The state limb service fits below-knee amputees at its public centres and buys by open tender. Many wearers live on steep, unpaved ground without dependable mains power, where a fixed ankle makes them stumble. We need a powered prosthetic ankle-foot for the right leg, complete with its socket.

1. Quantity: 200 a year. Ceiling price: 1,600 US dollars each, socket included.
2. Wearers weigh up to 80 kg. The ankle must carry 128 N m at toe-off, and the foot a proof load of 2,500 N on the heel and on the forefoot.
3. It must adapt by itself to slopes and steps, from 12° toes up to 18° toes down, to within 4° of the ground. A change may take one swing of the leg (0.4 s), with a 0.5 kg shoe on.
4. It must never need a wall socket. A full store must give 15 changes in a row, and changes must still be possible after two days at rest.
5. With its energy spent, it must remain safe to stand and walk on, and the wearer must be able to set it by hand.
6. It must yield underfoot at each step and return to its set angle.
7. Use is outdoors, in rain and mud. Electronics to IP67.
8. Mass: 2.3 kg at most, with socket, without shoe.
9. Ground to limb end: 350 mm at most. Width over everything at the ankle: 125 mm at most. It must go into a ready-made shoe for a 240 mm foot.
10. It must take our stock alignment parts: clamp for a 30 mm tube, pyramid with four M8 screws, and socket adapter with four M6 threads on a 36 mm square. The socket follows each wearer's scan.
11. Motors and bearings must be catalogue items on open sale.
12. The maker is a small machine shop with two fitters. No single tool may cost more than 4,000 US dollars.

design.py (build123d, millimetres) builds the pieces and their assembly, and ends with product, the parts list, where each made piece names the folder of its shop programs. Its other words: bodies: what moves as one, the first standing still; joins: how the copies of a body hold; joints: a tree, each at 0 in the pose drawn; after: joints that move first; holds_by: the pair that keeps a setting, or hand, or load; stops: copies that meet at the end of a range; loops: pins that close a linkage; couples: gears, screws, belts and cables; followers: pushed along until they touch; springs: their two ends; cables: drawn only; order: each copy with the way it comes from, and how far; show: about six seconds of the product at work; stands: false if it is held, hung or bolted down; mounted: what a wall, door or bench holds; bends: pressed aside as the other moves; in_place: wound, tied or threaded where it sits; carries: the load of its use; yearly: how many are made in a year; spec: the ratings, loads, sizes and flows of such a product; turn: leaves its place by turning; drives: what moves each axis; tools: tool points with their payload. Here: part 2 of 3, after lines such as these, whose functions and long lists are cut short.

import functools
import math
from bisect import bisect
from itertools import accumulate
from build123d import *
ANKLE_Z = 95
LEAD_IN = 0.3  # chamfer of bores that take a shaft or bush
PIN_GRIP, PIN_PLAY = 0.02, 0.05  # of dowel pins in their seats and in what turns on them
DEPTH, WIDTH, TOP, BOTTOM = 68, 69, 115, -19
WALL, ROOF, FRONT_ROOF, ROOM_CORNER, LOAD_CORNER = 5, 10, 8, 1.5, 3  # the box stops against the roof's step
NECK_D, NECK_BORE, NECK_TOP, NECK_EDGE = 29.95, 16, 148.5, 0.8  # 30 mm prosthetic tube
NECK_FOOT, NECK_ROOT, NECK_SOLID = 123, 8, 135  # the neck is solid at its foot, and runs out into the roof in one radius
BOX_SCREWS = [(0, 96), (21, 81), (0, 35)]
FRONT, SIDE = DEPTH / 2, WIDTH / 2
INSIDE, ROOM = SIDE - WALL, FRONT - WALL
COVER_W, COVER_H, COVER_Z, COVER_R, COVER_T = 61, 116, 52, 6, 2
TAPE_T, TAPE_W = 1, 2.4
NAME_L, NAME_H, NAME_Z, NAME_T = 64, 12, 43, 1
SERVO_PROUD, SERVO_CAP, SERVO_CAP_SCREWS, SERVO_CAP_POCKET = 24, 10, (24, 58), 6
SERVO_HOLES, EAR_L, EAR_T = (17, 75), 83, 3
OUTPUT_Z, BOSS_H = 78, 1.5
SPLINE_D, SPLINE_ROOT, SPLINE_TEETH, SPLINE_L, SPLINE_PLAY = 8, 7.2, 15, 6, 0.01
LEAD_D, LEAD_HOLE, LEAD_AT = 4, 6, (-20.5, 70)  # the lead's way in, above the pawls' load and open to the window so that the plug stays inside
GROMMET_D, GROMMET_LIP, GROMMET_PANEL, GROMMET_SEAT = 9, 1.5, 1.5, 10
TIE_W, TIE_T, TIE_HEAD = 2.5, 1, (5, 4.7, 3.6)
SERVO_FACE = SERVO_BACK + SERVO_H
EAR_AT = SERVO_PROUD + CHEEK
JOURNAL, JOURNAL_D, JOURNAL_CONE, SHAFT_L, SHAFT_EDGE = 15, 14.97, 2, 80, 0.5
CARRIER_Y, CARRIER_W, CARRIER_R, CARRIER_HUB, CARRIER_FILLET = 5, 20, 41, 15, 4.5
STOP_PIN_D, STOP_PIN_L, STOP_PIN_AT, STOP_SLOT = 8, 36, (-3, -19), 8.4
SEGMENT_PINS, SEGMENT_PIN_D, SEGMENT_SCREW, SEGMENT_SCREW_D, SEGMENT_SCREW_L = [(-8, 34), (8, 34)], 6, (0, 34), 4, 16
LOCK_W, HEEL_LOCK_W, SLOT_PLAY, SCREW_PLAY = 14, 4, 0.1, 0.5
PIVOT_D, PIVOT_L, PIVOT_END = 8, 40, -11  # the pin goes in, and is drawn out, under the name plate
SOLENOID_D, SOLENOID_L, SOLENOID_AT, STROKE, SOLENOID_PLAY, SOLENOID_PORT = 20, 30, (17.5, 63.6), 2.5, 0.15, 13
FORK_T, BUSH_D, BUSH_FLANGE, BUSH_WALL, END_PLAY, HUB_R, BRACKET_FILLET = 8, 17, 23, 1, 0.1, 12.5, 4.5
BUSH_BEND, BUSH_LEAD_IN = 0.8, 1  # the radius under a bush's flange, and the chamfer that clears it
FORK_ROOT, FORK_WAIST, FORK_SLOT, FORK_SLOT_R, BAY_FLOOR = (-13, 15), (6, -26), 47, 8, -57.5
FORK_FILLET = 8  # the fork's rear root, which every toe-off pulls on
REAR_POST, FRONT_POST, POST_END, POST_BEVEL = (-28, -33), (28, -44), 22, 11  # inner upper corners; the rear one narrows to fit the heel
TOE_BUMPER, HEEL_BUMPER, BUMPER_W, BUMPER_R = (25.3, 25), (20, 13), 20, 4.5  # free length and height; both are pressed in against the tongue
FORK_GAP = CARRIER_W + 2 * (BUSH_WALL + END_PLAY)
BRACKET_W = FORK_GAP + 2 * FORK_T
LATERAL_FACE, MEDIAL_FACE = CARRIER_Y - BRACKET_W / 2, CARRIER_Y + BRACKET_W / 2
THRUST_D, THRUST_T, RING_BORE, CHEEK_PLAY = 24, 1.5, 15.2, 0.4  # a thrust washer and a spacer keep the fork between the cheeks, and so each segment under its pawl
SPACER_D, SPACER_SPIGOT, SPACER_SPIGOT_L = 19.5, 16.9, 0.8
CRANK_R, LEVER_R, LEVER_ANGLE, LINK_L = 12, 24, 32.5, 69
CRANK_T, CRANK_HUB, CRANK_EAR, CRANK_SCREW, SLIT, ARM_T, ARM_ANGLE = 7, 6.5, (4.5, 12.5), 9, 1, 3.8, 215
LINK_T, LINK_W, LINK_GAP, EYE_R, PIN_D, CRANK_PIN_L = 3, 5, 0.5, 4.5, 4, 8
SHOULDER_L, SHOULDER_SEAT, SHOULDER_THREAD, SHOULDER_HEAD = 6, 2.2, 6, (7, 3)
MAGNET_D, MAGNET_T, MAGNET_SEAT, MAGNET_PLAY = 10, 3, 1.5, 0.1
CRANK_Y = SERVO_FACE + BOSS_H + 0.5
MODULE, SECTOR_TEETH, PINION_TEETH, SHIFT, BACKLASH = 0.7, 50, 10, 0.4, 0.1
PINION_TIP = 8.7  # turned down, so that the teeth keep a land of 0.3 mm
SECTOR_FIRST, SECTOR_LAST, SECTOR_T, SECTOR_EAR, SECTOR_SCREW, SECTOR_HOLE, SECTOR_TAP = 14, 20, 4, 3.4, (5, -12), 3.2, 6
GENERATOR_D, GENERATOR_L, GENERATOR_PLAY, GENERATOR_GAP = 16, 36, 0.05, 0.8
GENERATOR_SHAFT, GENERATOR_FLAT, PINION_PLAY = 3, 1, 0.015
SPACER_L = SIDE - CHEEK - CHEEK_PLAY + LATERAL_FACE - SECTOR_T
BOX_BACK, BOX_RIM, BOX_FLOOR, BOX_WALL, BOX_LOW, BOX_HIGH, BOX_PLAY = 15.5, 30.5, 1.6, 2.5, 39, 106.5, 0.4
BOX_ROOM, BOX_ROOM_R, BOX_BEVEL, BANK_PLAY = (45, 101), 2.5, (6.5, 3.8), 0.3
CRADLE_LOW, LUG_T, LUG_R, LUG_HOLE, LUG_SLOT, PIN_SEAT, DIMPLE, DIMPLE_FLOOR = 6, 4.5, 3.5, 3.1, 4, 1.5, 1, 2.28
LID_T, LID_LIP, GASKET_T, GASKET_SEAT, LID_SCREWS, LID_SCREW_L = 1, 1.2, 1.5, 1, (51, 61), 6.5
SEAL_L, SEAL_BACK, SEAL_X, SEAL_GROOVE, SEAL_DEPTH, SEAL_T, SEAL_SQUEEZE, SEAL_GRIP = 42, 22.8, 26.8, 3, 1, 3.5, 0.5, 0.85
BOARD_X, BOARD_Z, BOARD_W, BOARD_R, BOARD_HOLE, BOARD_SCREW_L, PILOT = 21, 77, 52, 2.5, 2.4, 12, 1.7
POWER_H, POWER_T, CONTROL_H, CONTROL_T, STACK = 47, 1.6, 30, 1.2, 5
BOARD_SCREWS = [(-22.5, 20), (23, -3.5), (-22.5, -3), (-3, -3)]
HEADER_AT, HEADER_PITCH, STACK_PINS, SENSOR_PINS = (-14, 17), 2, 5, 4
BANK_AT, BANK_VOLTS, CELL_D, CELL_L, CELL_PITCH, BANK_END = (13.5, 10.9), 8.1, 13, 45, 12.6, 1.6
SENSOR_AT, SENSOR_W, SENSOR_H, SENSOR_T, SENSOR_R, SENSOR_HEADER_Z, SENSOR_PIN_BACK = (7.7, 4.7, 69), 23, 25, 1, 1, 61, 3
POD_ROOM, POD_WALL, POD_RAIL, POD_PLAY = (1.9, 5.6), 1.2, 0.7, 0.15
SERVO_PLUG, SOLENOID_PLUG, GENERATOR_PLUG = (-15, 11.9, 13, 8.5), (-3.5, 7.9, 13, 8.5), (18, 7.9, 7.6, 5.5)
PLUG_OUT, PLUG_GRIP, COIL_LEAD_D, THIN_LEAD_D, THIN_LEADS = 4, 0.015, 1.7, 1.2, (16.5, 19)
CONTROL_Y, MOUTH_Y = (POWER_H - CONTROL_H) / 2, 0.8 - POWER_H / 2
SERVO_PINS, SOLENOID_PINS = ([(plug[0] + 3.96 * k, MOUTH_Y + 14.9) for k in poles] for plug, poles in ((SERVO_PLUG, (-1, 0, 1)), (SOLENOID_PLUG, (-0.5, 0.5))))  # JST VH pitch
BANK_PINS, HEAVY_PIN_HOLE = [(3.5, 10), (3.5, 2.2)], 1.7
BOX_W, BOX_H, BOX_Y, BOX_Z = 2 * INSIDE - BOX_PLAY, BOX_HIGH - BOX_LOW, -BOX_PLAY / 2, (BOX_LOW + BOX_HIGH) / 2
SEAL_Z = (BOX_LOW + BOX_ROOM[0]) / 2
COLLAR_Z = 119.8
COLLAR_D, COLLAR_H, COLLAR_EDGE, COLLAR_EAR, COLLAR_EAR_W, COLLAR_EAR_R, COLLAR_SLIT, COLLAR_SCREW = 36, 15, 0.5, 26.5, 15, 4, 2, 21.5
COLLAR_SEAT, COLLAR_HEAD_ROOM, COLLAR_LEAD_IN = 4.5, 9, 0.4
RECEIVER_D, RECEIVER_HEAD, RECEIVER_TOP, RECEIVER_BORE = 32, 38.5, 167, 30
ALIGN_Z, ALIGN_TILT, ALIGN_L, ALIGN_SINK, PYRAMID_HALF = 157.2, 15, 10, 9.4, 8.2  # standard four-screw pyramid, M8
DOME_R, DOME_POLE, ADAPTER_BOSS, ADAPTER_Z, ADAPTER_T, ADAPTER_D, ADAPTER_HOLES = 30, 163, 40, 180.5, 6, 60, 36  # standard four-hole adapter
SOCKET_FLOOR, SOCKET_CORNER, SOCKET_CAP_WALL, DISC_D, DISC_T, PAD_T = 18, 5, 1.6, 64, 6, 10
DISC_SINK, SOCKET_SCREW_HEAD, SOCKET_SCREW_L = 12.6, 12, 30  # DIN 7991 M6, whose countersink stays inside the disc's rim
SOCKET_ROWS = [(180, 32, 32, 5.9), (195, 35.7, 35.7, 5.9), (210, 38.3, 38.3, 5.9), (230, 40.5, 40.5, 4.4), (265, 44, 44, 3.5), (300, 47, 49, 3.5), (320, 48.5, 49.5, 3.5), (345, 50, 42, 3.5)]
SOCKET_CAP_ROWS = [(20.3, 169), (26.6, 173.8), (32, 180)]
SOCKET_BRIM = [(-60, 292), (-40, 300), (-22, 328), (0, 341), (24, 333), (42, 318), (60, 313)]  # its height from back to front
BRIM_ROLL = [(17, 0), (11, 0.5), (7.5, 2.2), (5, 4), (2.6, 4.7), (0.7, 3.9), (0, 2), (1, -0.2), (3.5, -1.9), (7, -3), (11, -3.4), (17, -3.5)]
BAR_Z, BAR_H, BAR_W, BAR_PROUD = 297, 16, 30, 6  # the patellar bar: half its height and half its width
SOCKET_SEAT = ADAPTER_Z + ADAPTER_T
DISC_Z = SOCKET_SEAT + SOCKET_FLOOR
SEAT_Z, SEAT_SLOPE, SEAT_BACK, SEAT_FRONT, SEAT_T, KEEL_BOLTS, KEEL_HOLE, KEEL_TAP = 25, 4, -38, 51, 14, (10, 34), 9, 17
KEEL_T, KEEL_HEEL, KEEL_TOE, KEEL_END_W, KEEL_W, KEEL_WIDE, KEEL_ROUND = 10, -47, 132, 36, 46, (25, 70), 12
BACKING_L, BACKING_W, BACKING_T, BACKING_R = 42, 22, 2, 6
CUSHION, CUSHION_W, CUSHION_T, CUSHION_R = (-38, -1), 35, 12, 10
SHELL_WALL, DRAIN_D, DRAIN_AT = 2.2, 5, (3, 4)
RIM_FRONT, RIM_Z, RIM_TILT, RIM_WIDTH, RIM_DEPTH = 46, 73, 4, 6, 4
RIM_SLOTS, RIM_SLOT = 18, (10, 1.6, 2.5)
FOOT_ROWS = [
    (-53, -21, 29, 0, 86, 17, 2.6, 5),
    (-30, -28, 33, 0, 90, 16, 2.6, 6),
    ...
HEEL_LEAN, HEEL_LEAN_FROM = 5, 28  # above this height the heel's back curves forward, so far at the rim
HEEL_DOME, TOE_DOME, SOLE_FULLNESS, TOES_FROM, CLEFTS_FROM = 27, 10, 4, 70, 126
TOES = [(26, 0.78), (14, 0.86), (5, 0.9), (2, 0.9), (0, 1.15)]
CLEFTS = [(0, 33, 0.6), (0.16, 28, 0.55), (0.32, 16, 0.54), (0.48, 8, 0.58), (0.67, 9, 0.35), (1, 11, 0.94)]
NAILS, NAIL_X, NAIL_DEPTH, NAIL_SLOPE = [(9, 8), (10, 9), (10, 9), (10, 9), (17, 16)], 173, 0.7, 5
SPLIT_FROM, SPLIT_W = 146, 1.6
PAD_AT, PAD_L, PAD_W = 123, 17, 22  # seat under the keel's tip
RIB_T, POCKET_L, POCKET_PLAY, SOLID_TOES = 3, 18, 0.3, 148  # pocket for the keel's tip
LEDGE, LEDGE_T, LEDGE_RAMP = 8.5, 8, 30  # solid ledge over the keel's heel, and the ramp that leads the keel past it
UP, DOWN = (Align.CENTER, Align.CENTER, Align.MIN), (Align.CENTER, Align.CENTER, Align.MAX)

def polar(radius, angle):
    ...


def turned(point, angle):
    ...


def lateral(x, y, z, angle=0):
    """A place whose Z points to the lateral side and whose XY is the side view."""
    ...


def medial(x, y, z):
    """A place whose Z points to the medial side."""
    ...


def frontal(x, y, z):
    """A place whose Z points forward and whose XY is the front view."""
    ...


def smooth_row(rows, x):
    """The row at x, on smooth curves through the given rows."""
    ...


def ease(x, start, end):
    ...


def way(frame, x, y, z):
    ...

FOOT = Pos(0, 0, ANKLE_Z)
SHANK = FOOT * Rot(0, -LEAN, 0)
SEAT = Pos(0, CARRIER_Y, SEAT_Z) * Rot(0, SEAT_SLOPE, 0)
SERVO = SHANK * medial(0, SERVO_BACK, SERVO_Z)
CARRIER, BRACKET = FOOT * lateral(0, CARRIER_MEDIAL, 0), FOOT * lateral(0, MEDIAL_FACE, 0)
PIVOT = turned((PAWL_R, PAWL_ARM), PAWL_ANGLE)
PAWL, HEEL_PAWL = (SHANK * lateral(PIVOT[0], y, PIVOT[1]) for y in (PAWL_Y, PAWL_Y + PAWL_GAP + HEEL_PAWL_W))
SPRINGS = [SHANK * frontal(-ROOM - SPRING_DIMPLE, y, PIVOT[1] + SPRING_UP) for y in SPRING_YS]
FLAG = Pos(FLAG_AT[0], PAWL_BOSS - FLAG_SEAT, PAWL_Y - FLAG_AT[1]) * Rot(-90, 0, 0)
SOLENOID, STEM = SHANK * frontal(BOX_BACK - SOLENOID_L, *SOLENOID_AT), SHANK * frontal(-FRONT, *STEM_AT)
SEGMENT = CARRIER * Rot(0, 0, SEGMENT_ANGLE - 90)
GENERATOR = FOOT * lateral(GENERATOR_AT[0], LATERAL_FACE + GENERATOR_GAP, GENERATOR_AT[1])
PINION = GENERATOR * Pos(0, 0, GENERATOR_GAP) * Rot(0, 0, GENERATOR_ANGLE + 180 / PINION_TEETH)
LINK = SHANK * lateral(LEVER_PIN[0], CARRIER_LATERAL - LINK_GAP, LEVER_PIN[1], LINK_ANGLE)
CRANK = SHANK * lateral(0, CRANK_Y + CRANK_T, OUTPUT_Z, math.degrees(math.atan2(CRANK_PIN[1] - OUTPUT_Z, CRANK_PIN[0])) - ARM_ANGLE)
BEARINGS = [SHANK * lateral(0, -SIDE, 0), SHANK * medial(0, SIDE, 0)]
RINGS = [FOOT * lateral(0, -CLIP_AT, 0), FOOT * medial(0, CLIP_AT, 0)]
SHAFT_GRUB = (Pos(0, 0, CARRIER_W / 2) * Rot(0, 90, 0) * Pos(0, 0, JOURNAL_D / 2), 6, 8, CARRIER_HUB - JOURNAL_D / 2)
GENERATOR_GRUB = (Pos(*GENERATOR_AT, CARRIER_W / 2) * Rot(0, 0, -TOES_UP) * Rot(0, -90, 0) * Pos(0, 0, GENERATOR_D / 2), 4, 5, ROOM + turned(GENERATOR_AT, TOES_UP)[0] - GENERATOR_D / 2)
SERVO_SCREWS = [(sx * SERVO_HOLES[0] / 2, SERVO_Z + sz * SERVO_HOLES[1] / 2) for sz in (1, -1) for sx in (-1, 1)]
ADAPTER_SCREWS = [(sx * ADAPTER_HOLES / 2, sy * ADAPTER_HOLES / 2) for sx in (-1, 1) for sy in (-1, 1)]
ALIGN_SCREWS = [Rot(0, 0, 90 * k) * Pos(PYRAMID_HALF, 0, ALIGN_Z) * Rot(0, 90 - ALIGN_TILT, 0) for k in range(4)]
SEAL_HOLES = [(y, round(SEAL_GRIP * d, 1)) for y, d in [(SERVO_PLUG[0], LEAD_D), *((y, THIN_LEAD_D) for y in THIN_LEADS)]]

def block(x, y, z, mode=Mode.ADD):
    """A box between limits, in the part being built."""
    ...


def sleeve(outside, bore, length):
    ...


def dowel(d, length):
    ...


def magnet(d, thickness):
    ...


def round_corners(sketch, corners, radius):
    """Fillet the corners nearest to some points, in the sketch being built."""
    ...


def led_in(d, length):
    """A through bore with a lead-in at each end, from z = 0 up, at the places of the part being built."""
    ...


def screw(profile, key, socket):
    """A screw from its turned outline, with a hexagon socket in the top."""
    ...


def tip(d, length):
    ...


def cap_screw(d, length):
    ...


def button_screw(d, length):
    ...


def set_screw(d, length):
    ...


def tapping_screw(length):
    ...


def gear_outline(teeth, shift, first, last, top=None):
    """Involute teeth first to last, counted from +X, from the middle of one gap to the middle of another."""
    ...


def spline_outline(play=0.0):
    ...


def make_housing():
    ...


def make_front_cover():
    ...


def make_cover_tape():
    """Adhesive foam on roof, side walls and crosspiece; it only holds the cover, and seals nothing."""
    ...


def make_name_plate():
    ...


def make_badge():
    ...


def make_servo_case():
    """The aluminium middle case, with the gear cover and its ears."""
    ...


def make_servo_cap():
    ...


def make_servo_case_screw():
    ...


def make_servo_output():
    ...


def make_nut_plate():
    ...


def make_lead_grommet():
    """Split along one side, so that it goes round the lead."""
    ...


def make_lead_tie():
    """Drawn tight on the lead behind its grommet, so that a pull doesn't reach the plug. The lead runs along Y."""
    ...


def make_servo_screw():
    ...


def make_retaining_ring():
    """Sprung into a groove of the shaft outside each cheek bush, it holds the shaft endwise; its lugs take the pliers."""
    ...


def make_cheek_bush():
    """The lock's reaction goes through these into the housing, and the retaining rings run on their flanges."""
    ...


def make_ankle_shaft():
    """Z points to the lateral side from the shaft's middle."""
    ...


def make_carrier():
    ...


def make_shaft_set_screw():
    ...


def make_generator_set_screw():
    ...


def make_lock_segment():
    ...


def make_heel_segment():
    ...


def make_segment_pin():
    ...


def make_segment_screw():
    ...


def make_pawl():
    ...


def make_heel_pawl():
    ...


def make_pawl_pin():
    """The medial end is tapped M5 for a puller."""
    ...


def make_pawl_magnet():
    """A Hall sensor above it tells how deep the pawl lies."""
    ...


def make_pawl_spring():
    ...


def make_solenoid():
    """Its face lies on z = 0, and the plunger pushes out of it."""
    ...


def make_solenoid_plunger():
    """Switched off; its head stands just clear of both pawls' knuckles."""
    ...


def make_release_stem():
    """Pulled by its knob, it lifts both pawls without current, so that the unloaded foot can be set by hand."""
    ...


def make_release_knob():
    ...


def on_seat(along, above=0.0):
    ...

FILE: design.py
def bracket_outline():
    """The fork between two bays, in which the bumpers lie against their posts, on a base for the keel."""
    post = on_seat(SEAT_BACK, (REAR_POST[1] - on_seat(SEAT_BACK)[1]) / math.cos(math.radians(SEAT_SLOPE)))
    bays = [(x, BAY_FLOOR) for x in (FRONT_POST[0], FORK_ROOT[1], FORK_ROOT[0], REAR_POST[0])]
    toe = [on_seat(SEAT_FRONT, SEAT_T), (FRONT_POST[0] + FORK_T, FRONT_POST[1]), FRONT_POST]
    with BuildSketch(mode=Mode.PRIVATE) as outline:
        with BuildLine():
            Polyline(polar(HUB_R, 180), *bays[2:], REAR_POST, post, on_seat(SEAT_BACK), on_seat(SEAT_FRONT), *toe, *bays[:2], FORK_WAIST, polar(HUB_R, -20))
            ThreePointArc(polar(HUB_R, -20), (0, HUB_R), polar(HUB_R, 180))
        make_face()
        round_corners(outline, [FORK_WAIST], 2 * HUB_R)
        round_corners(outline, [bays[2]], FORK_FILLET)
        round_corners(outline, [*bays[:2], bays[3]], BRACKET_FILLET)
        round_corners(outline, [REAR_POST, post, *toe, on_seat(SEAT_FRONT)], 2)
    return outline.sketch


def post_bevels():
    """The rear corners of the bracket, seen from its seat."""
    return [[(SEAT_BACK, side * POST_END / 2), (SEAT_BACK + POST_BEVEL, side * BRACKET_W / 2)] for side in (-1, 1)]


def make_foot_bracket():
    seat = Pos(*on_seat(0), BRACKET_W / 2) * Rot(0, 0, -SEAT_SLOPE) * Rot(-90, 0, 0)
    with BuildPart() as bracket:
        extrude(bracket_outline(), amount=BRACKET_W, dir=(0, 0, 1))
        led_in(BUSH_D, BRACKET_W)
        with Locations(STOP_PIN_AT):
            led_in(STOP_PIN_D - PIN_GRIP, BRACKET_W)
        with BuildSketch(Plane(Pos(0, BAY_FLOOR, BRACKET_W / 2) * Rot(-90, 0, 0))):
            RectangleRounded(FORK_SLOT, FORK_GAP, FORK_SLOT_R)
        extrude(amount=ANKLE_Z, mode=Mode.SUBTRACT)
        chamfer(bracket.edges().filter_by(GeomType.CIRCLE).filter_by(lambda e: abs(e.radius - BUSH_D / 2) < 0.01).filter_by_position(Axis.Z, 1, BRACKET_W - 1), BUSH_LEAD_IN)
        with BuildSketch(Plane(seat)):
            for end, side in post_bevels():
                Polygon(end, side, (end[0] - 1, side[1]), (end[0] - 1, end[1]), align=None)
        extrude(amount=ANKLE_Z / 2, dir=Plane(seat).z_dir, mode=Mode.SUBTRACT)
        with Locations((*SECTOR_SCREW, BRACKET_W)):
            Hole(3 / 2, FORK_T)
        with Locations([seat * Pos(along, 0) for along in KEEL_BOLTS]):
            Cylinder(8 / 2, KEEL_TAP, align=UP, mode=Mode.SUBTRACT)
    return bracket.part


def flanged_bush(length):
    """The flange's underside lies on z = 0."""
    bore, seat, rim, end = JOURNAL / 2, BUSH_D / 2 + 0.015, BUSH_FLANGE / 2, BUSH_WALL - length
    with BuildPart() as bush:
        with BuildSketch(Plane.XZ) as section:
            Polygon((bore, end), (seat - 0.2, end), (seat, end + 0.6), (seat, 0), (rim, 0), (rim, BUSH_WALL), (bore, BUSH_WALL), align=None)
            round_corners(section, [(seat, 0), (bore, BUSH_WALL)], BUSH_BEND)
        revolve(axis=Axis.Z)
    return bush.part


def make_medial_bush():
    return flanged_bush(9)


def make_lateral_bush():
    """It stands out of the fork as the sector gear's pilot."""
    return flanged_bush(12)


def make_thrust_washer():
    return sleeve(THRUST_D, RING_BORE, THRUST_T)


def make_shaft_spacer():
    """z = 0 lies on the sector gear, whose bore centres the spigot until the shaft is in."""
    with BuildPart() as spacer:
        Cylinder(SPACER_D / 2, SPACER_L, align=UP)
        Cylinder(SPACER_SPIGOT / 2, SPACER_SPIGOT_L, align=DOWN)
        Hole(RING_BORE / 2)
    return spacer.part


def make_stop_pin():
    return dowel(STOP_PIN_D, STOP_PIN_L)


def bumper(length, height):
    with BuildPart() as rubber:
        with BuildSketch():
            RectangleRounded(length, height, BUMPER_R)
        extrude(amount=BUMPER_W / 2, both=True)
    return rubber.part


def make_toe_bumper():
    """Polyurethane, 92 Shore A: 17 N m a degree, and pressed by 23 % at toe-off."""
    return bumper(*TOE_BUMPER)


def make_heel_bumper():
    """Polyurethane, 80 Shore A: 7 N m a degree."""
    return bumper(*HEEL_BUMPER)


# Crank and link

def crank_outline(arm):
    front, top = CRANK_EAR
    with BuildSketch(mode=Mode.PRIVATE) as outline:
        Circle(CRANK_HUB)
        Polygon((-CRANK_HUB, 0), (front, 0), (front, top), (-CRANK_HUB, top), align=None)
        round_corners(outline, [(front, front)], 1.7)
        if arm:
            SlotArc(Edge.make_line((0, 0), polar(CRANK_R, ARM_ANGLE)), 2 * EYE_R)
            round_corners(outline, [turned((CRANK_HUB - 2, side * EYE_R), ARM_ANGLE) for side in (-1, 1)], 2.2)
    return outline.sketch


def make_crank():
    """Z = 0 is the face away from the servo. The link runs beside the hub, close to the servo's bearing."""
    with BuildPart() as crank:
        extrude(crank_outline(False), amount=CRANK_T)
        extrude(crank_outline(True), amount=ARM_T)
        with Locations((*polar(CRANK_R, ARM_ANGLE), ARM_T)):
            Hole((PIN_D - PIN_GRIP) / 2)
        with BuildSketch():
            Polygon(*spline_outline(SPLINE_PLAY), align=None)
        extrude(amount=CRANK_T, mode=Mode.SUBTRACT)
        with Locations((0, 0, CRANK_T)):
            CounterSinkHole(SPLINE_ROOT / 2 - LEAD_IN, SPLINE_D / 2 + LEAD_IN, CRANK_T, 90)
        Cylinder((MAGNET_D + MAGNET_PLAY) / 2, MAGNET_SEAT, align=UP, mode=Mode.SUBTRACT)
        block((-SLIT / 2, SLIT / 2), (0, CRANK_EAR[1]), (0, CRANK_T), Mode.SUBTRACT)
        with Locations(Pos(0, CRANK_SCREW, CRANK_T / 2) * Rot(0, 90, 0)):
            Cylinder(3.4 / 2, CRANK_HUB, align=UP, mode=Mode.SUBTRACT)
            Cylinder(3 / 2, CRANK_HUB, align=DOWN, mode=Mode.SUBTRACT)
    return crank.part


def make_crank_screw():
    return cap_screw(3, 10)


def make_crank_pin():
    return dowel(PIN_D, CRANK_PIN_L)


def make_angle_magnet():
    """Magnetised across its diameter; a Hall sensor on its axis reads the crank's angle from it."""
    return magnet(MAGNET_D, MAGNET_T)


def link_outline():
    with BuildSketch(mode=Mode.PRIVATE) as outline:
        with Locations((0, 0), (LINK_L, 0)):
            Circle(EYE_R)
        Rectangle(LINK_L, LINK_W, align=(Align.MIN, Align.CENTER))
        round_corners(outline, [(x, side * LINK_W / 2) for x in (EYE_R - 1, LINK_L - EYE_R + 1) for side in (-1, 1)], 2)
    return outline.sketch


def make_link():
    with BuildPart() as link:
        extrude(link_outline(), amount=LINK_T)
        with Locations((0, 0, LINK_T), (LINK_L, 0, LINK_T)):
            CounterSinkHole((PIN_D + PIN_PLAY) / 2, (PIN_D + PIN_PLAY) / 2 + LEAD_IN, LINK_T, 90)
    return link.part


def make_link_screw():
    """The shoulder's end lies on z = 0."""
    (head, high), pin = SHOULDER_HEAD, PIN_D / 2 - 0.01
    return screw([*tip(3, SHOULDER_THREAD), (1.5, 0), (pin, 0), (pin, SHOULDER_L), (head / 2, SHOULDER_L), (head / 2, SHOULDER_L + high), (0, SHOULDER_L + high)], 2, 2)


# Generator

def sector_outline(cut=True):
    """With its teeth, or as the blank."""
    pitch = 360 / SECTOR_TEETH
    start, end = (SECTOR_FIRST - 0.5) * pitch, (SECTOR_LAST + 0.5) * pitch
    rim = MODULE * (SECTOR_TEETH / 2 - SHIFT + (-1.25 if cut else 1))
    with BuildSketch(mode=Mode.PRIVATE) as outline:
        with BuildLine():
            if cut:
                add(gear_outline(SECTOR_TEETH, -SHIFT, SECTOR_FIRST, SECTOR_LAST))
            else:
                RadiusArc(polar(rim, start), polar(rim, end), -rim)
            Polyline(polar(rim, end), (0, 0), polar(rim, start))
        make_face()
        Circle(HUB_R)
        with Locations(Pos(SECTOR_SCREW) * Rot(0, 0, 90)):
            Circle(SECTOR_EAR)
        ear = math.degrees(math.atan2(SECTOR_SCREW[1], SECTOR_SCREW[0]))
        round_corners(outline, [polar(HUB_R, start), polar(HUB_R, end), *(turned((HUB_R, side * SECTOR_EAR), ear) for side in (-1, 1))], 2)
    return outline.sketch


def make_sector_gear():
    with BuildPart() as sector:
        extrude(sector_outline(), amount=SECTOR_T, dir=(0, 0, 1))
        with Locations(Rot(180, 0, 0)):
            CounterSinkHole((BUSH_D + PIN_PLAY) / 2, (BUSH_D + PIN_PLAY) / 2 + LEAD_IN, SECTOR_T, 90)
        with Locations((*SECTOR_SCREW, SECTOR_T)):
            Hole(SECTOR_HOLE / 2)
    return sector.part


def make_sector_screw():
    return button_screw(3, SECTOR_T + SECTOR_TAP)


def d_shaft(play=0.0):
    with BuildSketch(mode=Mode.PRIVATE) as section:
        Circle(GENERATOR_SHAFT / 2 + play)
        with Locations((GENERATOR_FLAT + play + 1, 0)):
            Rectangle(2, GENERATOR_SHAFT, mode=Mode.SUBTRACT)
    return section.sketch


def make_pinion():
    with BuildPart() as pinion:
        with BuildSketch():
            with BuildLine():
                add(gear_outline(PINION_TEETH, SHIFT, 0, PINION_TEETH - 1, PINION_TIP / 2))
            make_face()
            add(d_shaft(PINION_PLAY), mode=Mode.SUBTRACT)
        extrude(amount=SECTOR_T, dir=(0, 0, 1))
    return pinion.part


def make_generator():
    with BuildPart() as unit:
        Cylinder(GENERATOR_D / 2, GENERATOR_L, align=DOWN)
        chamfer(unit.edges().filter_by(GeomType.CIRCLE), 0.4)
        Hole(GENERATOR_SHAFT / 2 + 0.02, 6)
    return unit.part


def make_generator_shaft():
    with BuildPart() as shaft:
        Cylinder(GENERATOR_SHAFT / 2, GENERATOR_GAP + 6, align=DOWN)
        extrude(d_shaft(), amount=SECTOR_T)
    return shaft.part


# Electronics

def seal_outline(out):
    """The notch in the box's floor, which lets a plug through, grown by out; the seal slides into it from the front."""
    with BuildSketch(mode=Mode.PRIVATE) as outline:
        with Locations((BOX_RIM, 0)):
            Rectangle(BOX_RIM - SEAL_BACK + out, SEAL_L + 2 * out, align=(Align.MAX, Align.CENTER))
        fillet(outline.vertices().group_by(Axis.X)[0], 1 + out)
    return outline.sketch


def box_mouth(mode):
    """The opening of the box about the lid's middle, in the sketch being built."""
    with Locations((0, sum(BOX_ROOM) / 2 - BOX_Z)):
        RectangleRounded(BOX_W - 2 * BOX_WALL, BOX_ROOM[1] - BOX_ROOM[0], BOX_ROOM_R, mode=mode)


def bank_outline(out=0.0):
    """Three cells in an L about the bank's middle, grown by out; the sensor board lies in the free corner."""
    half = CELL_PITCH / 2
    with BuildSketch(mode=Mode.PRIVATE) as outline:
        for end in ((-half, half), (half, -half)):
            SlotArc(Edge.make_line((half, half), end), CELL_D + 2 * out)
    return outline.sketch

def make_electronics_box():
    """Sealed room for the boards, a bay for the capacitors, a pod for the sensor board, and a cradle for the solenoid, whose end closes the port for its leads.
    It slides between the side walls to the roof's step; two set screws then enter it as pins, and the third seats it on the lateral wall."""
    right, front, floor = INSIDE - BOX_PLAY, Plane(frontal(BOX_RIM, BOX_Y, BOX_Z)), BOX_BACK + BOX_WALL
    bay, bay_back, cradle = frontal(0, BANK_AT[0], BOARD_Z + BANK_AT[1]), BOARD_X - BANK_END - CELL_L - BANK_PLAY, Plane(frontal(BOX_BACK, *SOLENOID_AT))
    (sensor_x, sensor_y, sensor_z), half = SENSOR_AT, SENSOR_H / 2 + POD_PLAY
    pod_back = sensor_x - SENSOR_W / 2 - BANK_PLAY
    with BuildPart() as box:
        with BuildSketch(front):
            RectangleRounded(BOX_W, BOX_H, ROOM_CORNER + 0.5)
        extrude(amount=BOX_BACK - BOX_RIM)
        extrude(box.faces().sort_by(Axis.X)[-1], amount=GASKET_SEAT)
        block((BOX_RIM, FRONT), (-SIDE, SIDE), (BOX_LOW + LID_LIP, BOX_HIGH - LID_LIP), Mode.SUBTRACT)  # the lid seats on the two lips that are left
        with BuildSketch(Plane.XZ):  # clears the lock's segments
            Polygon((BOX_BACK, BOX_LOW), (BOX_BACK + BOX_BEVEL[0], BOX_LOW), (BOX_BACK, BOX_LOW + BOX_BEVEL[1]), align=None)
        extrude(amount=SIDE, both=True, mode=Mode.SUBTRACT)
        extrude(Pos(BOX_BACK) * bay * bank_outline(BANK_PLAY + BOX_FLOOR), amount=BOX_BACK - bay_back + BOX_FLOOR, dir=(-1, 0, 0))
        block((pod_back - POD_WALL, BOX_BACK), (POD_ROOM[0] - POD_WALL, POD_ROOM[1] + POD_WALL), (sensor_z - half - POD_WALL, BOARD_Z + BANK_AT[1]))
        with BuildSketch(cradle):
            Circle(right - SOLENOID_AT[0])
            with Locations((0, -CRADLE_LOW)):
                Rectangle(2 * SOLENOID_D, SOLENOID_D, align=(Align.CENTER, Align.MAX), mode=Mode.SUBTRACT)
        extrude(amount=BOX_WALL - SOLENOID_L)
        with BuildSketch(Plane.XZ.offset(-right)):
            with Locations(BOX_SCREWS[0]):
                Circle(LUG_R)
            SlotArc(Edge.make_line(BOX_SCREWS[2], (BOX_BACK + LUG_R, BOX_ROOM[0])), 2 * LUG_R)
            with Locations(BOX_SCREWS[2]):  # a slot toward the other hole takes up the print's scatter
                SlotOverall(LUG_SLOT, LUG_HOLE, rotation=90, mode=Mode.SUBTRACT)
        extrude(amount=LUG_T)
        with BuildSketch(front):
            box_mouth(Mode.ADD)
        extrude(amount=floor - BOX_RIM, mode=Mode.SUBTRACT)
        with Locations([frontal(BOARD_X, y, BOARD_Z + z) for y, z in BOARD_SCREWS]):
            Cylinder(2.5, BOARD_X - BOX_BACK - 1, align=DOWN)
            Hole(PILOT / 2, BOARD_SCREW_L - POWER_T - STACK - CONTROL_T + 0.2)
        extrude(Pos(BOARD_X) * bay * bank_outline(BANK_PLAY), amount=BOARD_X - bay_back, dir=(-1, 0, 0), mode=Mode.SUBTRACT)
        block((pod_back, floor), POD_ROOM, (sensor_z - half + POD_RAIL, sensor_z + half - POD_RAIL), Mode.SUBTRACT)
        block((pod_back, floor), (sensor_y - SENSOR_T - POD_PLAY, sensor_y + POD_PLAY), (sensor_z - half, sensor_z + half), Mode.SUBTRACT)
        block((floor - 1, floor), (POD_ROOM[0] - 1, POD_ROOM[1] + 2), (SENSOR_HEADER_Z - WALL, SENSOR_HEADER_Z + WALL), Mode.SUBTRACT)  # clears the header's pins
        with Locations(cradle):
            Cylinder((SOLENOID_D + SOLENOID_PLAY) / 2, DEPTH, align=DOWN, mode=Mode.SUBTRACT)
            Cylinder(SOLENOID_PORT / 2, BOX_WALL, align=UP, mode=Mode.SUBTRACT)
        with Locations(front):
            with GridLocations(*LID_SCREWS, 2, 2):
                Hole(PILOT / 2, LID_SCREW_L - LID_T)
        extrude(Pos(0, 0, BOX_LOW) * seal_outline(0), amount=BOX_ROOM[0] - BOX_LOW, mode=Mode.SUBTRACT)
        block((BOX_RIM, FRONT), (-SEAL_L / 2, SEAL_L / 2), (BOX_LOW, BOX_ROOM[0]), Mode.SUBTRACT)
        extrude(Pos(0, 0, SEAL_Z) * seal_outline(SEAL_DEPTH), amount=SEAL_GROOVE / 2, both=True, mode=Mode.SUBTRACT)
        with Locations(medial(BOX_SCREWS[0][0], right, BOX_SCREWS[0][1])):
            Hole(LUG_HOLE / 2, PIN_SEAT)
        with Locations(medial(BOX_SCREWS[1][0], right, BOX_SCREWS[1][1])):
            Cone(DIMPLE_FLOOR / 2, DIMPLE_FLOOR / 2 + DIMPLE, DIMPLE, align=DOWN, mode=Mode.SUBTRACT)  # flat-bottomed, as the set screw's point
    return box.part


def make_box_lid():
    with BuildPart() as lid:
        with BuildSketch():
            RectangleRounded(BOX_W - BOX_PLAY, BOX_H, ROOM_CORNER + 0.5)
            with GridLocations(*LID_SCREWS, 2, 2):
                Circle(BOARD_HOLE / 2, mode=Mode.SUBTRACT)
        extrude(amount=LID_T)
    return lid.part


def make_lid_gasket():
    """Closed-cell foam, squeezed by a third; it also presses on the cable seal."""
    with BuildPart() as gasket:
        with BuildSketch():
            RectangleRounded(BOX_W, BOX_H - 2 * LID_LIP, 1)
            box_mouth(Mode.SUBTRACT)
            with GridLocations(*LID_SCREWS, 2, 2):
                Circle(2.2 / 2, mode=Mode.SUBTRACT)
        extrude(amount=GASKET_T)
    return gasket.part


def make_lid_screw():
    return tapping_screw(LID_SCREW_L)


def seal_blank():
    return seal_outline(SEAL_DEPTH + SEAL_SQUEEZE)


def make_cable_seal():
    """Each hole grips its lead all round. The leads are threaded through before their contacts go into the plugs."""
    with BuildPart() as seal:
        extrude(seal_blank(), amount=SEAL_T)
        for y, d in SEAL_HOLES:
            with Locations((SEAL_X, y, SEAL_T)):
                Hole(d / 2)
    return seal.part


def make_box_set_screw():
    return set_screw(3, 5)


def make_box_pin_screw():
    return set_screw(3, 8)


def board(height, thickness, shift, pins=()):
    with BuildPart() as part:
        with BuildSketch():
            RectangleRounded(BOARD_W, height, BOARD_R)
            with Locations([(x, y - shift) for x, y in BOARD_SCREWS]):
                Circle(BOARD_HOLE / 2, mode=Mode.SUBTRACT)
            for pin in pins:
                with Locations(pin):
                    Circle(HEAVY_PIN_HOLE / 2, mode=Mode.SUBTRACT)
        extrude(amount=thickness)
    return part.part


def make_power_board():
    return board(POWER_H, POWER_T, 0, SERVO_PINS + SOLENOID_PINS + BANK_PINS)


def make_controller_board():
    return board(CONTROL_H, CONTROL_T, CONTROL_Y)


def make_sensor_board():
    with BuildPart() as part:
        with BuildSketch():
            RectangleRounded(SENSOR_W, SENSOR_H, SENSOR_R)
        extrude(amount=SENSOR_T)
    return part.part


def make_sensor_header():
    """It lies on the sensor board with its face, x = 0, on the power board."""
    with BuildPart() as header:
        Box(1.5, SENSOR_PINS * HEADER_PITCH, HEADER_PITCH, align=(Align.MAX, Align.CENTER, Align.MIN))
        with GridLocations(0, HEADER_PITCH, 1, SENSOR_PINS):
            with Locations((-SENSOR_PIN_BACK, 0)):
                Box(0.5, 0.5, 1.25, align=UP)
            with Locations((-2, 0, HEADER_PITCH / 2)):
                Box(2, 0.5, 0.5)
    return header.part


def make_board_spacer():
    return sleeve(4, 2.2, STACK)


def make_board_screw():
    return tapping_screw(BOARD_SCREW_L)


def make_capacitor_bank():
    """Three 34 F, 3 V cells of 12.5 x 45 in one sleeve, with their balancing circuit across their ends."""
    with BuildPart() as bank:
        with BuildSketch():
            RectangleRounded(CELL_PITCH + CELL_D, CELL_PITCH + CELL_D, CELL_D / 2)
        extrude(amount=-BANK_END)
        extrude(bank_outline(), amount=BANK_END + CELL_L, dir=(0, 0, -1))
    return bank.part


def make_stack_header():
    with BuildPart() as header:
        Box(STACK_PINS * HEADER_PITCH, 2 * HEADER_PITCH, 1.5, align=UP)
        with GridLocations(HEADER_PITCH, HEADER_PITCH, STACK_PINS, 2):
            Box(0.5, 0.5, STACK - 0.7, align=UP)
    return header.part


def make_stack_socket():
    with BuildPart() as socket:
        Box(STACK_PINS * HEADER_PITCH + 0.4, 2 * HEADER_PITCH, STACK - 1.5, align=DOWN)
        with GridLocations(HEADER_PITCH, HEADER_PITCH, STACK_PINS, 2):
            Box(0.5, 0.5, STACK - 1.5, align=DOWN, mode=Mode.SUBTRACT)
    return socket.part


def wire_socket(_, width, length, height):
    """A side-entry socket with its keyway; the mouth lies on y = 0."""
    with BuildPart() as socket:
        block((-width / 2, width / 2), (0, length), (0, height))
        block((1 - width / 2, width / 2 - 1), (0, length - 3), (0.8, height - 0.8), Mode.SUBTRACT)
        block((-1, 1), (0, length - 3), (0.8, height), Mode.SUBTRACT)
    return socket.part


def wire_plug(_, width, length, height):
    with BuildPart() as plug:
        block((1 - width / 2 - PLUG_GRIP, width / 2 - 1 + PLUG_GRIP), (-PLUG_OUT, length - 3), (0.8, height - 0.8))
        block((-1, 1), (0, length - 3), (0.8, height))
    return plug.part


def make_servo_socket():
    return wire_socket(*SERVO_PLUG)


def make_servo_plug():
    return wire_plug(*SERVO_PLUG)


def make_solenoid_socket():
    return wire_socket(*SOLENOID_PLUG)


def make_solenoid_plug():
    return wire_plug(*SOLENOID_PLUG)


def make_generator_socket():
    return wire_socket(*GENERATOR_PLUG)


def make_generator_plug():
    return wire_plug(*GENERATOR_PLUG)


# Tube clamp, pyramid and socket, at their heights above the ankle

def collar_outline():
    with BuildSketch(mode=Mode.PRIVATE) as outline:
        Circle(COLLAR_D / 2)
        with Locations((-COLLAR_EAR / 2, 0)):
            RectangleRounded(COLLAR_EAR, COLLAR_EAR_W, COLLAR_EAR_R)
        fillet([outline.vertices().sort_by_distance((-COLLAR_D / 2, s * COLLAR_EAR_W / 2, 0))[0] for s in (-1, 1)], 3.2)
    return outline.sketch


def make_collar():
    with BuildPart() as collar:
        extrude(collar_outline(), amount=COLLAR_H)
        chamfer([edge for face in collar.faces().filter_by(Plane.XY) for edge in face.edges()], COLLAR_EDGE)
        Cylinder(RECEIVER_D / 2, COLLAR_H, align=UP, mode=Mode.SUBTRACT)
        chamfer(collar.faces().sort_by(Axis.Z)[-1].inner_wires().edges(), COLLAR_LEAD_IN)
        block((-COLLAR_EAR, 0), (-COLLAR_SLIT / 2, COLLAR_SLIT / 2), (0, COLLAR_H), Mode.SUBTRACT)
        with BuildSketch(Plane.XZ.offset(COLLAR_SEAT)):
            with Locations((-COLLAR_SCREW - COLLAR_HEAD_ROOM / 2, COLLAR_H / 2)):
                SlotCenterToCenter(COLLAR_HEAD_ROOM, COLLAR_HEAD_ROOM)
        extrude(amount=COLLAR_EAR_W, mode=Mode.SUBTRACT)
        with Locations(lateral(-COLLAR_SCREW, 0, COLLAR_H / 2)):
            Cylinder(5.5 / 2, COLLAR_EAR_W, align=UP, mode=Mode.SUBTRACT)
            Cylinder(5 / 2, COLLAR_EAR_W, align=DOWN, mode=Mode.SUBTRACT)
    return collar.part


def make_collar_screw():
    return cap_screw(5, 12)


def make_receiver():
    tube, head, bore, band = RECEIVER_D / 2, RECEIVER_HEAD / 2, RECEIVER_BORE / 2, COLLAR_Z + COLLAR_H
    end = NECK_FOOT  # the neck's top bears in the bore's floor
    with BuildPart() as receiver:
        with BuildSketch(Plane.XZ):
            with BuildLine():
                Polyline((tube, 149), (tube, band + 1.5), (tube + 0.7, band + 0.5), (tube + 0.7, band), (tube, band), (tube, end), (bore + 0.5, end), (bore, end + 0.5), (bore, NECK_TOP),
                         (12, NECK_TOP), (12, 151), (13, 152), (13, RECEIVER_TOP), (head - 2.5, RECEIVER_TOP), (head, 156.5), (head, 154), (head - 0.6, 153.2))
                RadiusArc((head - 0.6, 153.2), (tube, 149), -5)
            make_face()
        revolve(axis=Axis.Z)
        with Locations((0, 0, DOME_POLE + DOME_R)):
            Sphere(DOME_R, mode=Mode.SUBTRACT)
        with Locations(ALIGN_SCREWS):
            Cylinder(8 / 2, 2 * ALIGN_L, align=UP, mode=Mode.SUBTRACT)
            with Locations((0, 0, ALIGN_L + 1.5)):
                CounterSinkHole(8 / 2, ALIGN_SINK / 2 + 1, ALIGN_L / 2, 90)
        block((-head, 0), (-0.75, 0.75), (end, band + 5), Mode.SUBTRACT)
    return receiver.part


def make_alignment_screw():
    return set_screw(8, ALIGN_L)


def make_pyramid_adapter():
    slope = math.tan(math.radians(ALIGN_TILT))
    with BuildPart() as adapter:
        with Locations((0, 0, DOME_POLE + DOME_R)):
            Sphere(DOME_R)
        Cylinder(ADAPTER_BOSS / 2, ADAPTER_Z, align=UP, mode=Mode.INTERSECT)
        with BuildSketch(Plane.XY.offset(ALIGN_Z - 4)):
            RectangleRounded(2 * (PYRAMID_HALF + 4 * slope), 2 * (PYRAMID_HALF + 4 * slope), 4)
        extrude(amount=12, taper=ALIGN_TILT)
        with BuildSketch(Plane.XY.offset(ADAPTER_Z)):
            Circle(ADAPTER_D / 2)
            with Locations(ADAPTER_SCREWS):
                Circle(6 / 2, mode=Mode.SUBTRACT)
        extrude(amount=ADAPTER_T)
        with Locations((0, 0, SOCKET_SEAT)):
            Hole(15, 14)
    return adapter.part


def socket_section(angle):
    """Points of the wall at an angle from the front: up the outside, over the brim, and down the inside to the floor's corner."""
    brim = lambda a: smooth_row(SOCKET_BRIM, polar(SOCKET_ROWS[-2][1], a)[0])[1]
    stretch = math.hypot(1, (brim(angle + 10) - brim(angle - 10)) / polar(SOCKET_ROWS[-2][1], 90 - 20)[0])  # keeps the roll round where the brim slopes
    roll = [(brim(angle) - depth * stretch, out) for depth, out in BRIM_ROLL]
    waist = SOCKET_ROWS[3][0]
    upper = [waist + (roll[0][0] - waist) * share for share in (0, 0.3, 0.55, 0.75, 0.9)]
    outside = [(z, 0) for z in [*(row[0] for row in SOCKET_ROWS[:3]), *upper]]
    inside = [(z, -smooth_row(SOCKET_ROWS, z)[3]) for z in [*reversed(upper), (waist + DISC_Z + SOCKET_CORNER) / 2, DISC_Z + 1.5 * SOCKET_CORNER, DISC_Z + SOCKET_CORNER]]
    points = []
    for z, out in outside + roll + inside:
        _, deep, wide, wall = smooth_row(SOCKET_ROWS, z)
        x, y = polar(deep + out, angle)[0], polar(wide + out, angle)[1]
        bar = BAR_PROUD * ease(abs(z - BAR_Z), BAR_H, 0) * ease(abs(y), BAR_W, 0) * ease(-out, 0, wall) * (x > 0)
        points.append(Vector(x - bar, y, z))
    return points


def make_socket():
    """A bar under the kneecap bears the weight; the two ears close in above the condyles and hold the leg on."""
    side = socket_section(90)
    marks = [0, *accumulate((b - a).length for a, b in zip(side, side[1:]))]
    sections = []
    for angle in range(-180, 181, 6):
        points = socket_section(angle)
        floor = points[-1] - Vector(*polar(SOCKET_CORNER, angle), SOCKET_CORNER)
        sections.append(Wire([Edge.make_spline(points, parameters=marks), Edge.make_tangent_arc(points[-1], (0, 0, -1), floor)]))
    wall = Shell.make_loft(sections)
    with BuildPart() as socket:
        add(Solid(Shell([*wall.faces(), *(Face(Wire([rim])) for rim in wall.edges() if rim.bounding_box().max.Z < DISC_Z + 1)])))
        with Locations((0, 0, SOCKET_SEAT)):
            Cylinder(ADAPTER_D / 2 + 0.25, 2 * ADAPTER_T, align=DOWN, mode=Mode.SUBTRACT)
        with Locations([(x, y, DISC_Z + DISC_T) for x, y in ADAPTER_SCREWS]):
            Hole(6.6 / 2, SOCKET_FLOOR + DISC_T)
    return socket.part


def make_socket_cap():
    (r0, z0), (r1, z1), (r2, z2) = SOCKET_CAP_ROWS
    wall = SOCKET_CAP_WALL
    with BuildPart() as cap:
        with BuildSketch(Plane.XZ):
            with BuildLine():
                ThreePointArc((r0, z0), (r1, z1), (r2, z2))
                Line((r2, z2), (r2 - 1.2 * wall, z2))
                ThreePointArc((r2 - 1.2 * wall, z2), (r1 - 0.7 * wall, z1 + 0.8 * wall), (r0, z0 + 1.2 * wall))
                Line((r0, z0 + 1.2 * wall), (r0, z0))
            make_face()
        revolve(axis=Axis.Z)
    return cap.part


def make_socket_disc():
    """Spreads the four screws' load over the socket's floor; its edge is rounded to lie in the floor's corner."""
    with BuildPart() as disc:
        with BuildSketch():
            Circle(DISC_D / 2)
            Circle(DISC_D / 4, mode=Mode.SUBTRACT)
        extrude(amount=DISC_T)
        fillet(disc.faces().sort_by(Axis.Z)[0].outer_wire().edges(), SOCKET_CORNER)
        with Locations([(x, y, DISC_T) for x, y in ADAPTER_SCREWS]):
            CounterSinkHole(6.6 / 2, DISC_SINK / 2, DISC_T, 90)
    return disc.part


def make_socket_screw():
    rim = SOCKET_SCREW_HEAD / 2
    return screw([*tip(6, SOCKET_SCREW_L), (3, 3 - DISC_SINK / 2), (rim, rim - DISC_SINK / 2), (rim, 0), (0, 0)], 4, 2.5)


def make_distal_pad():
    with BuildPart() as pad:
        Cylinder(DISC_D / 2, PAD_T, align=UP)
    return pad.part


# Keel: z = 0 is the bracket's seat, X runs forward along it

def keel_outline():
    half = [(KEEL_HEEL, KEEL_END_W / 2), (SEAT_BACK / 2, KEEL_END_W / 2), *((along, KEEL_W / 2) for along in KEEL_WIDE), (KEEL_TOE - POCKET_L, KEEL_END_W / 2), (KEEL_TOE, KEEL_END_W / 2)]
    with BuildSketch(mode=Mode.PRIVATE) as outline:
        Polygon(*[(x, -y) for x, y in half], *reversed(half), align=None)
        fillet(outline.vertices(), KEEL_ROUND)
    return outline.sketch


def make_keel():
    with BuildPart() as keel:
        extrude(keel_outline(), amount=KEEL_T, dir=(0, 0, -1))
        with Locations([(along, 0) for along in KEEL_BOLTS]):
            Hole(KEEL_HOLE / 2)
    return keel.part


def make_heel_cushion():
    """Microcellular polyurethane: it gives about 5 mm at heel strike."""
    with BuildPart() as cushion:
        with BuildSketch():
            RectangleRounded(CUSHION[1] - CUSHION[0], CUSHION_W, CUSHION_R)
        extrude(amount=CUSHION_T)
    return cushion.part


def make_backing_plate():
    with BuildPart() as plate:
        with BuildSketch():
            RectangleRounded(BACKING_L, BACKING_W, BACKING_R)
            with GridLocations(KEEL_BOLTS[1] - KEEL_BOLTS[0], 0, 2, 1):
                Circle(KEEL_HOLE / 2, mode=Mode.SUBTRACT)
        extrude(amount=BACKING_T)
    return plate.part


def make_keel_bolt():
    return button_screw(8, 25)


# Foot shell

def foot_row(x):
    return smooth_row(FOOT_ROWS, x)


def toe_lines():
    """Lines along the foot, eight to a toe: share of the width, set-back of the end, height."""
    lines = [CLEFTS[0]]
    for (back, high), left, right in zip(TOES, CLEFTS, CLEFTS[1:]):
        for k in range(1, 9):
            u = -math.cos(math.pi * k / 8)
            cleft, fall = left if u < 0 else right, (1 - math.sqrt(1 - 0.84 * u * u)) / 0.6
            lines.append((left[0] + (right[0] - left[0]) * (u + 1) / 2, back + (cleft[1] - back) * fall, high + (cleft[2] - high) * fall))
    return lines


def foot_section(x, heel=1.0, toe=1.0, wall=0.0):
    """Top and sole at x, from the lateral to the medial edge; heel and toe fall from 1 to 0 where the ends close."""
    _, y0, y1, z0, z1, mid, full, crest = foot_row(x)
    slope, end = foot_row(x + 1)[4] - z1, FOOT_ROWS[-1][0]
    y, half = (y0 + y1) / 2, ((y1 - y0) / 2 - wall) * heel
    top, sole = [], []
    for share, back, high in toe_lines():
        u = 2 * share - 1
        rise, drop = (max(1 - abs(u) ** n, 0) ** (1 / n) for n in (full, SOLE_FULLNESS))
        sweep = CLEFTS[0][1] * (1 - share) ** 3
        along = x - sum(by * ease(x, start, end + 15) / ease(end, start, end + 15) for by, start in ((sweep, TOES_FROM), (back - sweep, CLEFTS_FROM)))
        height = (z1 - mid) * (1 + (high - 1) * ease(x, CLEFTS_FROM, CLEFTS_FROM + 40)) - wall * math.hypot(1, slope)
        z = mid + height * rise * heel * toe
        lean = HEEL_LEAN * (max(z - HEEL_LEAN_FROM, 0) / (RIM_Z - HEEL_LEAN_FROM - 7)) ** 2 * (1 - ease(x, FOOT_ROWS[0][0], RIM_FRONT))
        top.append(Vector(along + lean, y + half * u + crest * heel * toe * rise ** 2, z))
        sole.append(Vector(along - 0.8 * drop * (1 - toe), y + (half - 0.4 * drop * (1 - toe)) * u, mid - (mid - z0 - wall) * drop * heel * toe))
    return top, sole


def foot_stations(wall, count=36):
    """Places of the sections, at even steps over the skin."""
    start, end = FOOT_ROWS[0][0] + wall, FOOT_ROWS[-1][0] - 2.5 * wall
    heel, toe = HEEL_DOME - wall, TOE_DOME - wall
    fine = [(start + heel * (1 - math.cos(a)), math.sin(a), 1) for a in map(math.radians, range(7, 90))]
    fine += [(start + heel + (end - toe - start - heel) * k / 300, 1, 1) for k in range(300)]
    fine += [(end - toe * (1 - math.cos(a)), 1, math.sin(a)) for a in map(math.radians, range(90, -1, -2))]
    run = [0, *accumulate(math.hypot(b[0] - a[0], 45 * (b[1] - a[1]), 22 * (b[2] - a[2])) for a, b in zip(fine, fine[1:]))]
    return [fine[bisect(run, run[-1] * k / count + 0.01) - 1] for k in range(count + 1)]


@functools.cache
def foot_body(wall=0.0):
    ball = foot_section(92)[0]
    marks = [0, *accumulate((b - a).length for a, b in zip(ball, ball[1:]))]
    return Solid.make_loft([Wire([Edge.make_spline(side, parameters=marks) for side in foot_section(*station, wall)]) for station in foot_stations(wall)])


RIM = Plane((RIM_FRONT, 0, RIM_Z), x_dir=way(Rot(0, -RIM_TILT, 0), 1, 0, 0), z_dir=way(Rot(0, -RIM_TILT, 0), 0, 0, 1))


def toe_split(wall=0.0):
    a, b = (foot_section(x)[0][32] for x in (SPLIT_FROM + 5, FOOT_ROWS[-1][0]))
    with BuildPart(mode=Mode.PRIVATE) as cut:
        with BuildSketch():
            SlotArc(Edge.make_line((a.X, a.Y), (b.X + 10, b.Y)), SPLIT_W + 2 * wall)
        extrude(amount=RIM_Z)
    return cut.part


@functools.cache
def shell_outside():
    """The skin, with toe nails, the split beside the big toe, and the drain in the sole."""
    with BuildPart(mode=Mode.PRIVATE) as skin:
        add(foot_body())
        split(bisect_by=RIM, keep=Keep.BOTTOM)
        for crown, (length, width) in zip(foot_section(NAIL_X)[0][4::8], NAILS):
            with BuildSketch(Plane(Pos(crown - Vector(length / 2 - 5, 0, NAIL_DEPTH + length / 20)) * Rot(0, NAIL_SLOPE, 0))):
                Ellipse(length / 2, width / 2)
            extrude(amount=5, mode=Mode.SUBTRACT)
        add(toe_split(), mode=Mode.SUBTRACT)
        with Locations(DRAIN_AT):
            Cylinder(DRAIN_D / 2, 4 * SHELL_WALL, mode=Mode.SUBTRACT)
    return skin.part


def keel_seats():
    """What the shell has inside to hold the keel, in the keel's frame: a pocket for its tip, and a solid heel with a seat for the cushion and a ledge over the keel."""
    ledge, floor, deep = KEEL_HEEL + LEDGE, -KEEL_T - CUSHION_T, 2 * SEAT_Z
    with BuildPart(mode=Mode.PRIVATE) as seats:
        with BuildSketch(Plane.XY.offset(-1)):
            offset(keel_outline(), POCKET_PLAY + RIB_T)
            with Locations((KEEL_TOE, 0)):
                Rectangle(2 * POCKET_L, 2 * KEEL_W, mode=Mode.INTERSECT)
        extrude(amount=deep, dir=(0, 0, -1))
        with BuildSketch(Plane.XZ):
            Polygon((ledge - deep, -deep), (CUSHION[1], -deep), (CUSHION[1], floor), (ledge, floor), (ledge, LEDGE_T), (ledge - deep * math.sin(math.radians(LEDGE_RAMP)), LEDGE_T + deep * math.cos(math.radians(LEDGE_RAMP))), align=None)
        extrude(amount=KEEL_W, both=True)
        with BuildSketch():
            offset(keel_outline(), POCKET_PLAY)
        extrude(amount=KEEL_T + POCKET_PLAY, dir=(0, 0, -1), mode=Mode.SUBTRACT)
        block((KEEL_TOE - POCKET_L, PAD_AT + PAD_L / 2), (-PAD_W / 2, PAD_W / 2), (-deep, -KEEL_T))
        block((PAD_AT - RIB_T / 2, PAD_AT + RIB_T / 2), (-PAD_W / 2, PAD_W / 2), (POCKET_PLAY, deep))  # holds the toes up on the keel
    return seats.part


@functools.cache
def shell_last():
    """All that is hollow: the room for the keel, the opening and the slots in the rim."""
    rim = shell_outside().faces().filter_by(GeomType.PLANE).sort_by(Axis.Z)[-1].outer_wire()
    centre = rim.center(CenterOf.MASS)

    def inset(share, by):
        spot, along = rim.position_at(share), rim.tangent_at(share)
        inward = RIM.z_dir.cross(along)
        return RIM.to_local_coords(spot + inward * math.copysign(by, inward.dot(centre - spot)))

    with BuildPart(mode=Mode.PRIVATE) as last:
        add(foot_body(SHELL_WALL))
        split(bisect_by=RIM.offset(-RIM_DEPTH), keep=Keep.BOTTOM)
        split(bisect_by=Plane.YZ.offset(SOLID_TOES), keep=Keep.BOTTOM)
        add(toe_split(SHELL_WALL), mode=Mode.SUBTRACT)
        add(SEAT * keel_seats(), mode=Mode.SUBTRACT)
        with BuildSketch(RIM.offset(1)):
            with BuildLine():
                Spline([tuple(inset(k / 28, RIM_WIDTH))[:2] for k in range(28)], periodic=True)
            make_face()
        extrude(amount=RIM_DEPTH + 1, dir=-RIM.z_dir)
        with BuildSketch(RIM.offset(1)):
            span = RIM_SLOT[0] / rim.length / 2
            for k in range(RIM_SLOTS):
                SlotArc(Edge.make_three_point_arc(*[tuple(inset(((k + 0.5) / RIM_SLOTS + s * span * 0.8) % 1, RIM_WIDTH / 2))[:2] for s in (-1, 0, 1)]), RIM_SLOT[1])
        extrude(amount=RIM_SLOT[2] + 1, dir=-RIM.z_dir)
    return last.part


def make_foot_shell():
    with BuildPart() as shell:
        add(shell_outside())
        add(shell_last(), mode=Mode.SUBTRACT)
    return shell.part


if __name__ == "__main__":
    FLIP = Rot(180, 0, 0)
    assembly = Compound(children=[
        SHANK * make_housing(),  # Housing-1
        SHANK * frontal(FRONT, 0, 0) * make_cover_tape(),  # Cover tape-1
        SHANK * frontal(FRONT + TAPE_T, 0, COVER_Z) * make_front_cover(),  # Front cover-1
        SHANK * medial(0, SIDE, NAME_Z) * make_name_plate(),  # Name plate-1
        *[FOOT * side(0, y * SHAFT_L / 2, 0) * make_badge() for side, y in ((lateral, -1), (medial, 1))],  # Badge
        SERVO * make_servo_case(),  # Servo case-1
        SERVO * make_servo_cap(),  # Servo cap-1
        *[SERVO * place * Pos(0, 0, 3) * FLIP * make_servo_case_screw() for place in GridLocations(*SERVO_CAP_SCREWS, 2, 2)],  # Servo case screw
        CRANK * Pos(0, 0, CRANK_Y + CRANK_T - SERVO_FACE - BOSS_H) * FLIP * make_servo_output(),  # Servo output-1
        *[SERVO * Pos(0, y * SERVO_HOLES[1] / 2, EAR_AT + EAR_T) * make_nut_plate() for y in (-1, 1)],  # Nut plate
        *[SHANK * lateral(x, -SIDE, z) * make_servo_screw() for x, z in SERVO_SCREWS],  # Servo screw, thread lock
        SHANK * lateral(LEAD_AT[0], -INSIDE - GROMMET_PANEL, LEAD_AT[1]) * make_lead_grommet(),  # Lead grommet-1
        SHANK * Pos(LEAD_AT[0], -INSIDE + GROMMET_LIP + TIE_HEAD[1] / 2, LEAD_AT[1]) * make_lead_tie(),  # Lead tie-1
        *[place * make_cheek_bush() for place in BEARINGS],  # Cheek bush
        *[place * make_retaining_ring() for place in RINGS],  # Retaining ring
        FOOT * lateral(0, 0, 0) * make_ankle_shaft(),  # Ankle shaft-1
        CARRIER * make_carrier(),  # Carrier-1
        CARRIER * SHAFT_GRUB[0] * Pos(0, 0, SHAFT_GRUB[2]) * make_shaft_set_screw(),  # Shaft set screw, thread lock-1
        SEGMENT * Pos(0, 0, (CARRIER_W - LOCK_W - SLOT_PLAY) / 2) * make_lock_segment(),  # Lock segment-1
        SEGMENT * Pos(0, 0, -HEEL_LOCK_W) * make_heel_segment(),  # Heel segment-1
        *[SEGMENT * Pos(*pin, -HEEL_LOCK_W) * make_segment_pin() for pin in SEGMENT_PINS],  # Segment pin
        SEGMENT * Pos(*SEGMENT_SCREW, -HEEL_LOCK_W) * FLIP * make_segment_screw(),  # Segment screw, thread lock-1
        PAWL * make_pawl(),  # Pawl-1
        PAWL * FLAG * make_pawl_magnet(),  # Pawl magnet-1
        HEEL_PAWL * make_heel_pawl(),  # Heel pawl-1
        SHANK * medial(PIVOT[0], PIVOT_END, PIVOT[1]) * make_pawl_pin(),  # Pawl pin-1
        *[place * make_pawl_spring() for place in SPRINGS],  # Pawl spring
        STEM * make_release_stem(),  # Release stem-1
        STEM * make_release_knob(),  # Release knob, thread lock-1
        SOLENOID * make_solenoid(),  # Solenoid-1
        SOLENOID * make_solenoid_plunger(),  # Solenoid plunger-1
        BRACKET * make_foot_bracket(),  # Foot bracket-1
        FOOT * lateral(0, MEDIAL_FACE - FORK_T, 0) * make_medial_bush(),  # Medial bush-1
        FOOT * medial(0, LATERAL_FACE + FORK_T, 0) * make_lateral_bush(),  # Lateral bush-1
        BRACKET * Pos(*STOP_PIN_AT, (BRACKET_W - STOP_PIN_L) / 2) * make_stop_pin(),  # Stop pin-1
        FOOT * lateral(REAR_POST[0] + TOE_BUMPER[0] / 2, CARRIER_Y, BAY_FLOOR + TOE_BUMPER[1] / 2) * make_toe_bumper(),  # Toe bumper-1
        FOOT * lateral(FRONT_POST[0] - HEEL_BUMPER[0] / 2, CARRIER_Y, BAY_FLOOR + HEEL_BUMPER[1] / 2) * make_heel_bumper(),  # Heel bumper-1
        CRANK * make_crank(),  # Crank-1
        CRANK * Pos(CRANK_EAR[0], CRANK_SCREW, CRANK_T / 2) * Rot(0, 90, 0) * make_crank_screw(),  # Crank screw, thread lock-1
        CRANK * Pos(*polar(CRANK_R, ARM_ANGLE), CRANK_T - CRANK_PIN_L) * make_crank_pin(),  # Crank pin-1
        CRANK * Pos(0, 0, MAGNET_SEAT - MAGNET_T) * make_angle_magnet(),  # Angle magnet-1
        LINK * make_link(),  # Link-1
        CARRIER * Pos(*polar(LEVER_R, LEVER_ANGLE), CARRIER_W - SHOULDER_SEAT) * make_link_screw(),  # Link screw, thread lock-1
        BRACKET * Pos(0, 0, BRACKET_W) * make_sector_gear(),  # Sector gear-1
        BRACKET * Pos(*SECTOR_SCREW, BRACKET_W + SECTOR_T) * make_sector_screw(),  # Sector screw, thread lock-1
        BRACKET * Pos(0, 0, BRACKET_W + SECTOR_T) * make_shaft_spacer(),  # Shaft spacer-1
        FOOT * medial(0, MEDIAL_FACE, 0) * make_thrust_washer(),  # Thrust washer-1
        PINION * make_pinion(),  # Pinion-1
        GENERATOR * make_generator(),  # Generator-1
        PINION * make_generator_shaft(),  # Generator shaft-1
        CARRIER * GENERATOR_GRUB[0] * Pos(0, 0, GENERATOR_GRUB[2]) * make_generator_set_screw(),  # Generator set screw, thread lock-1
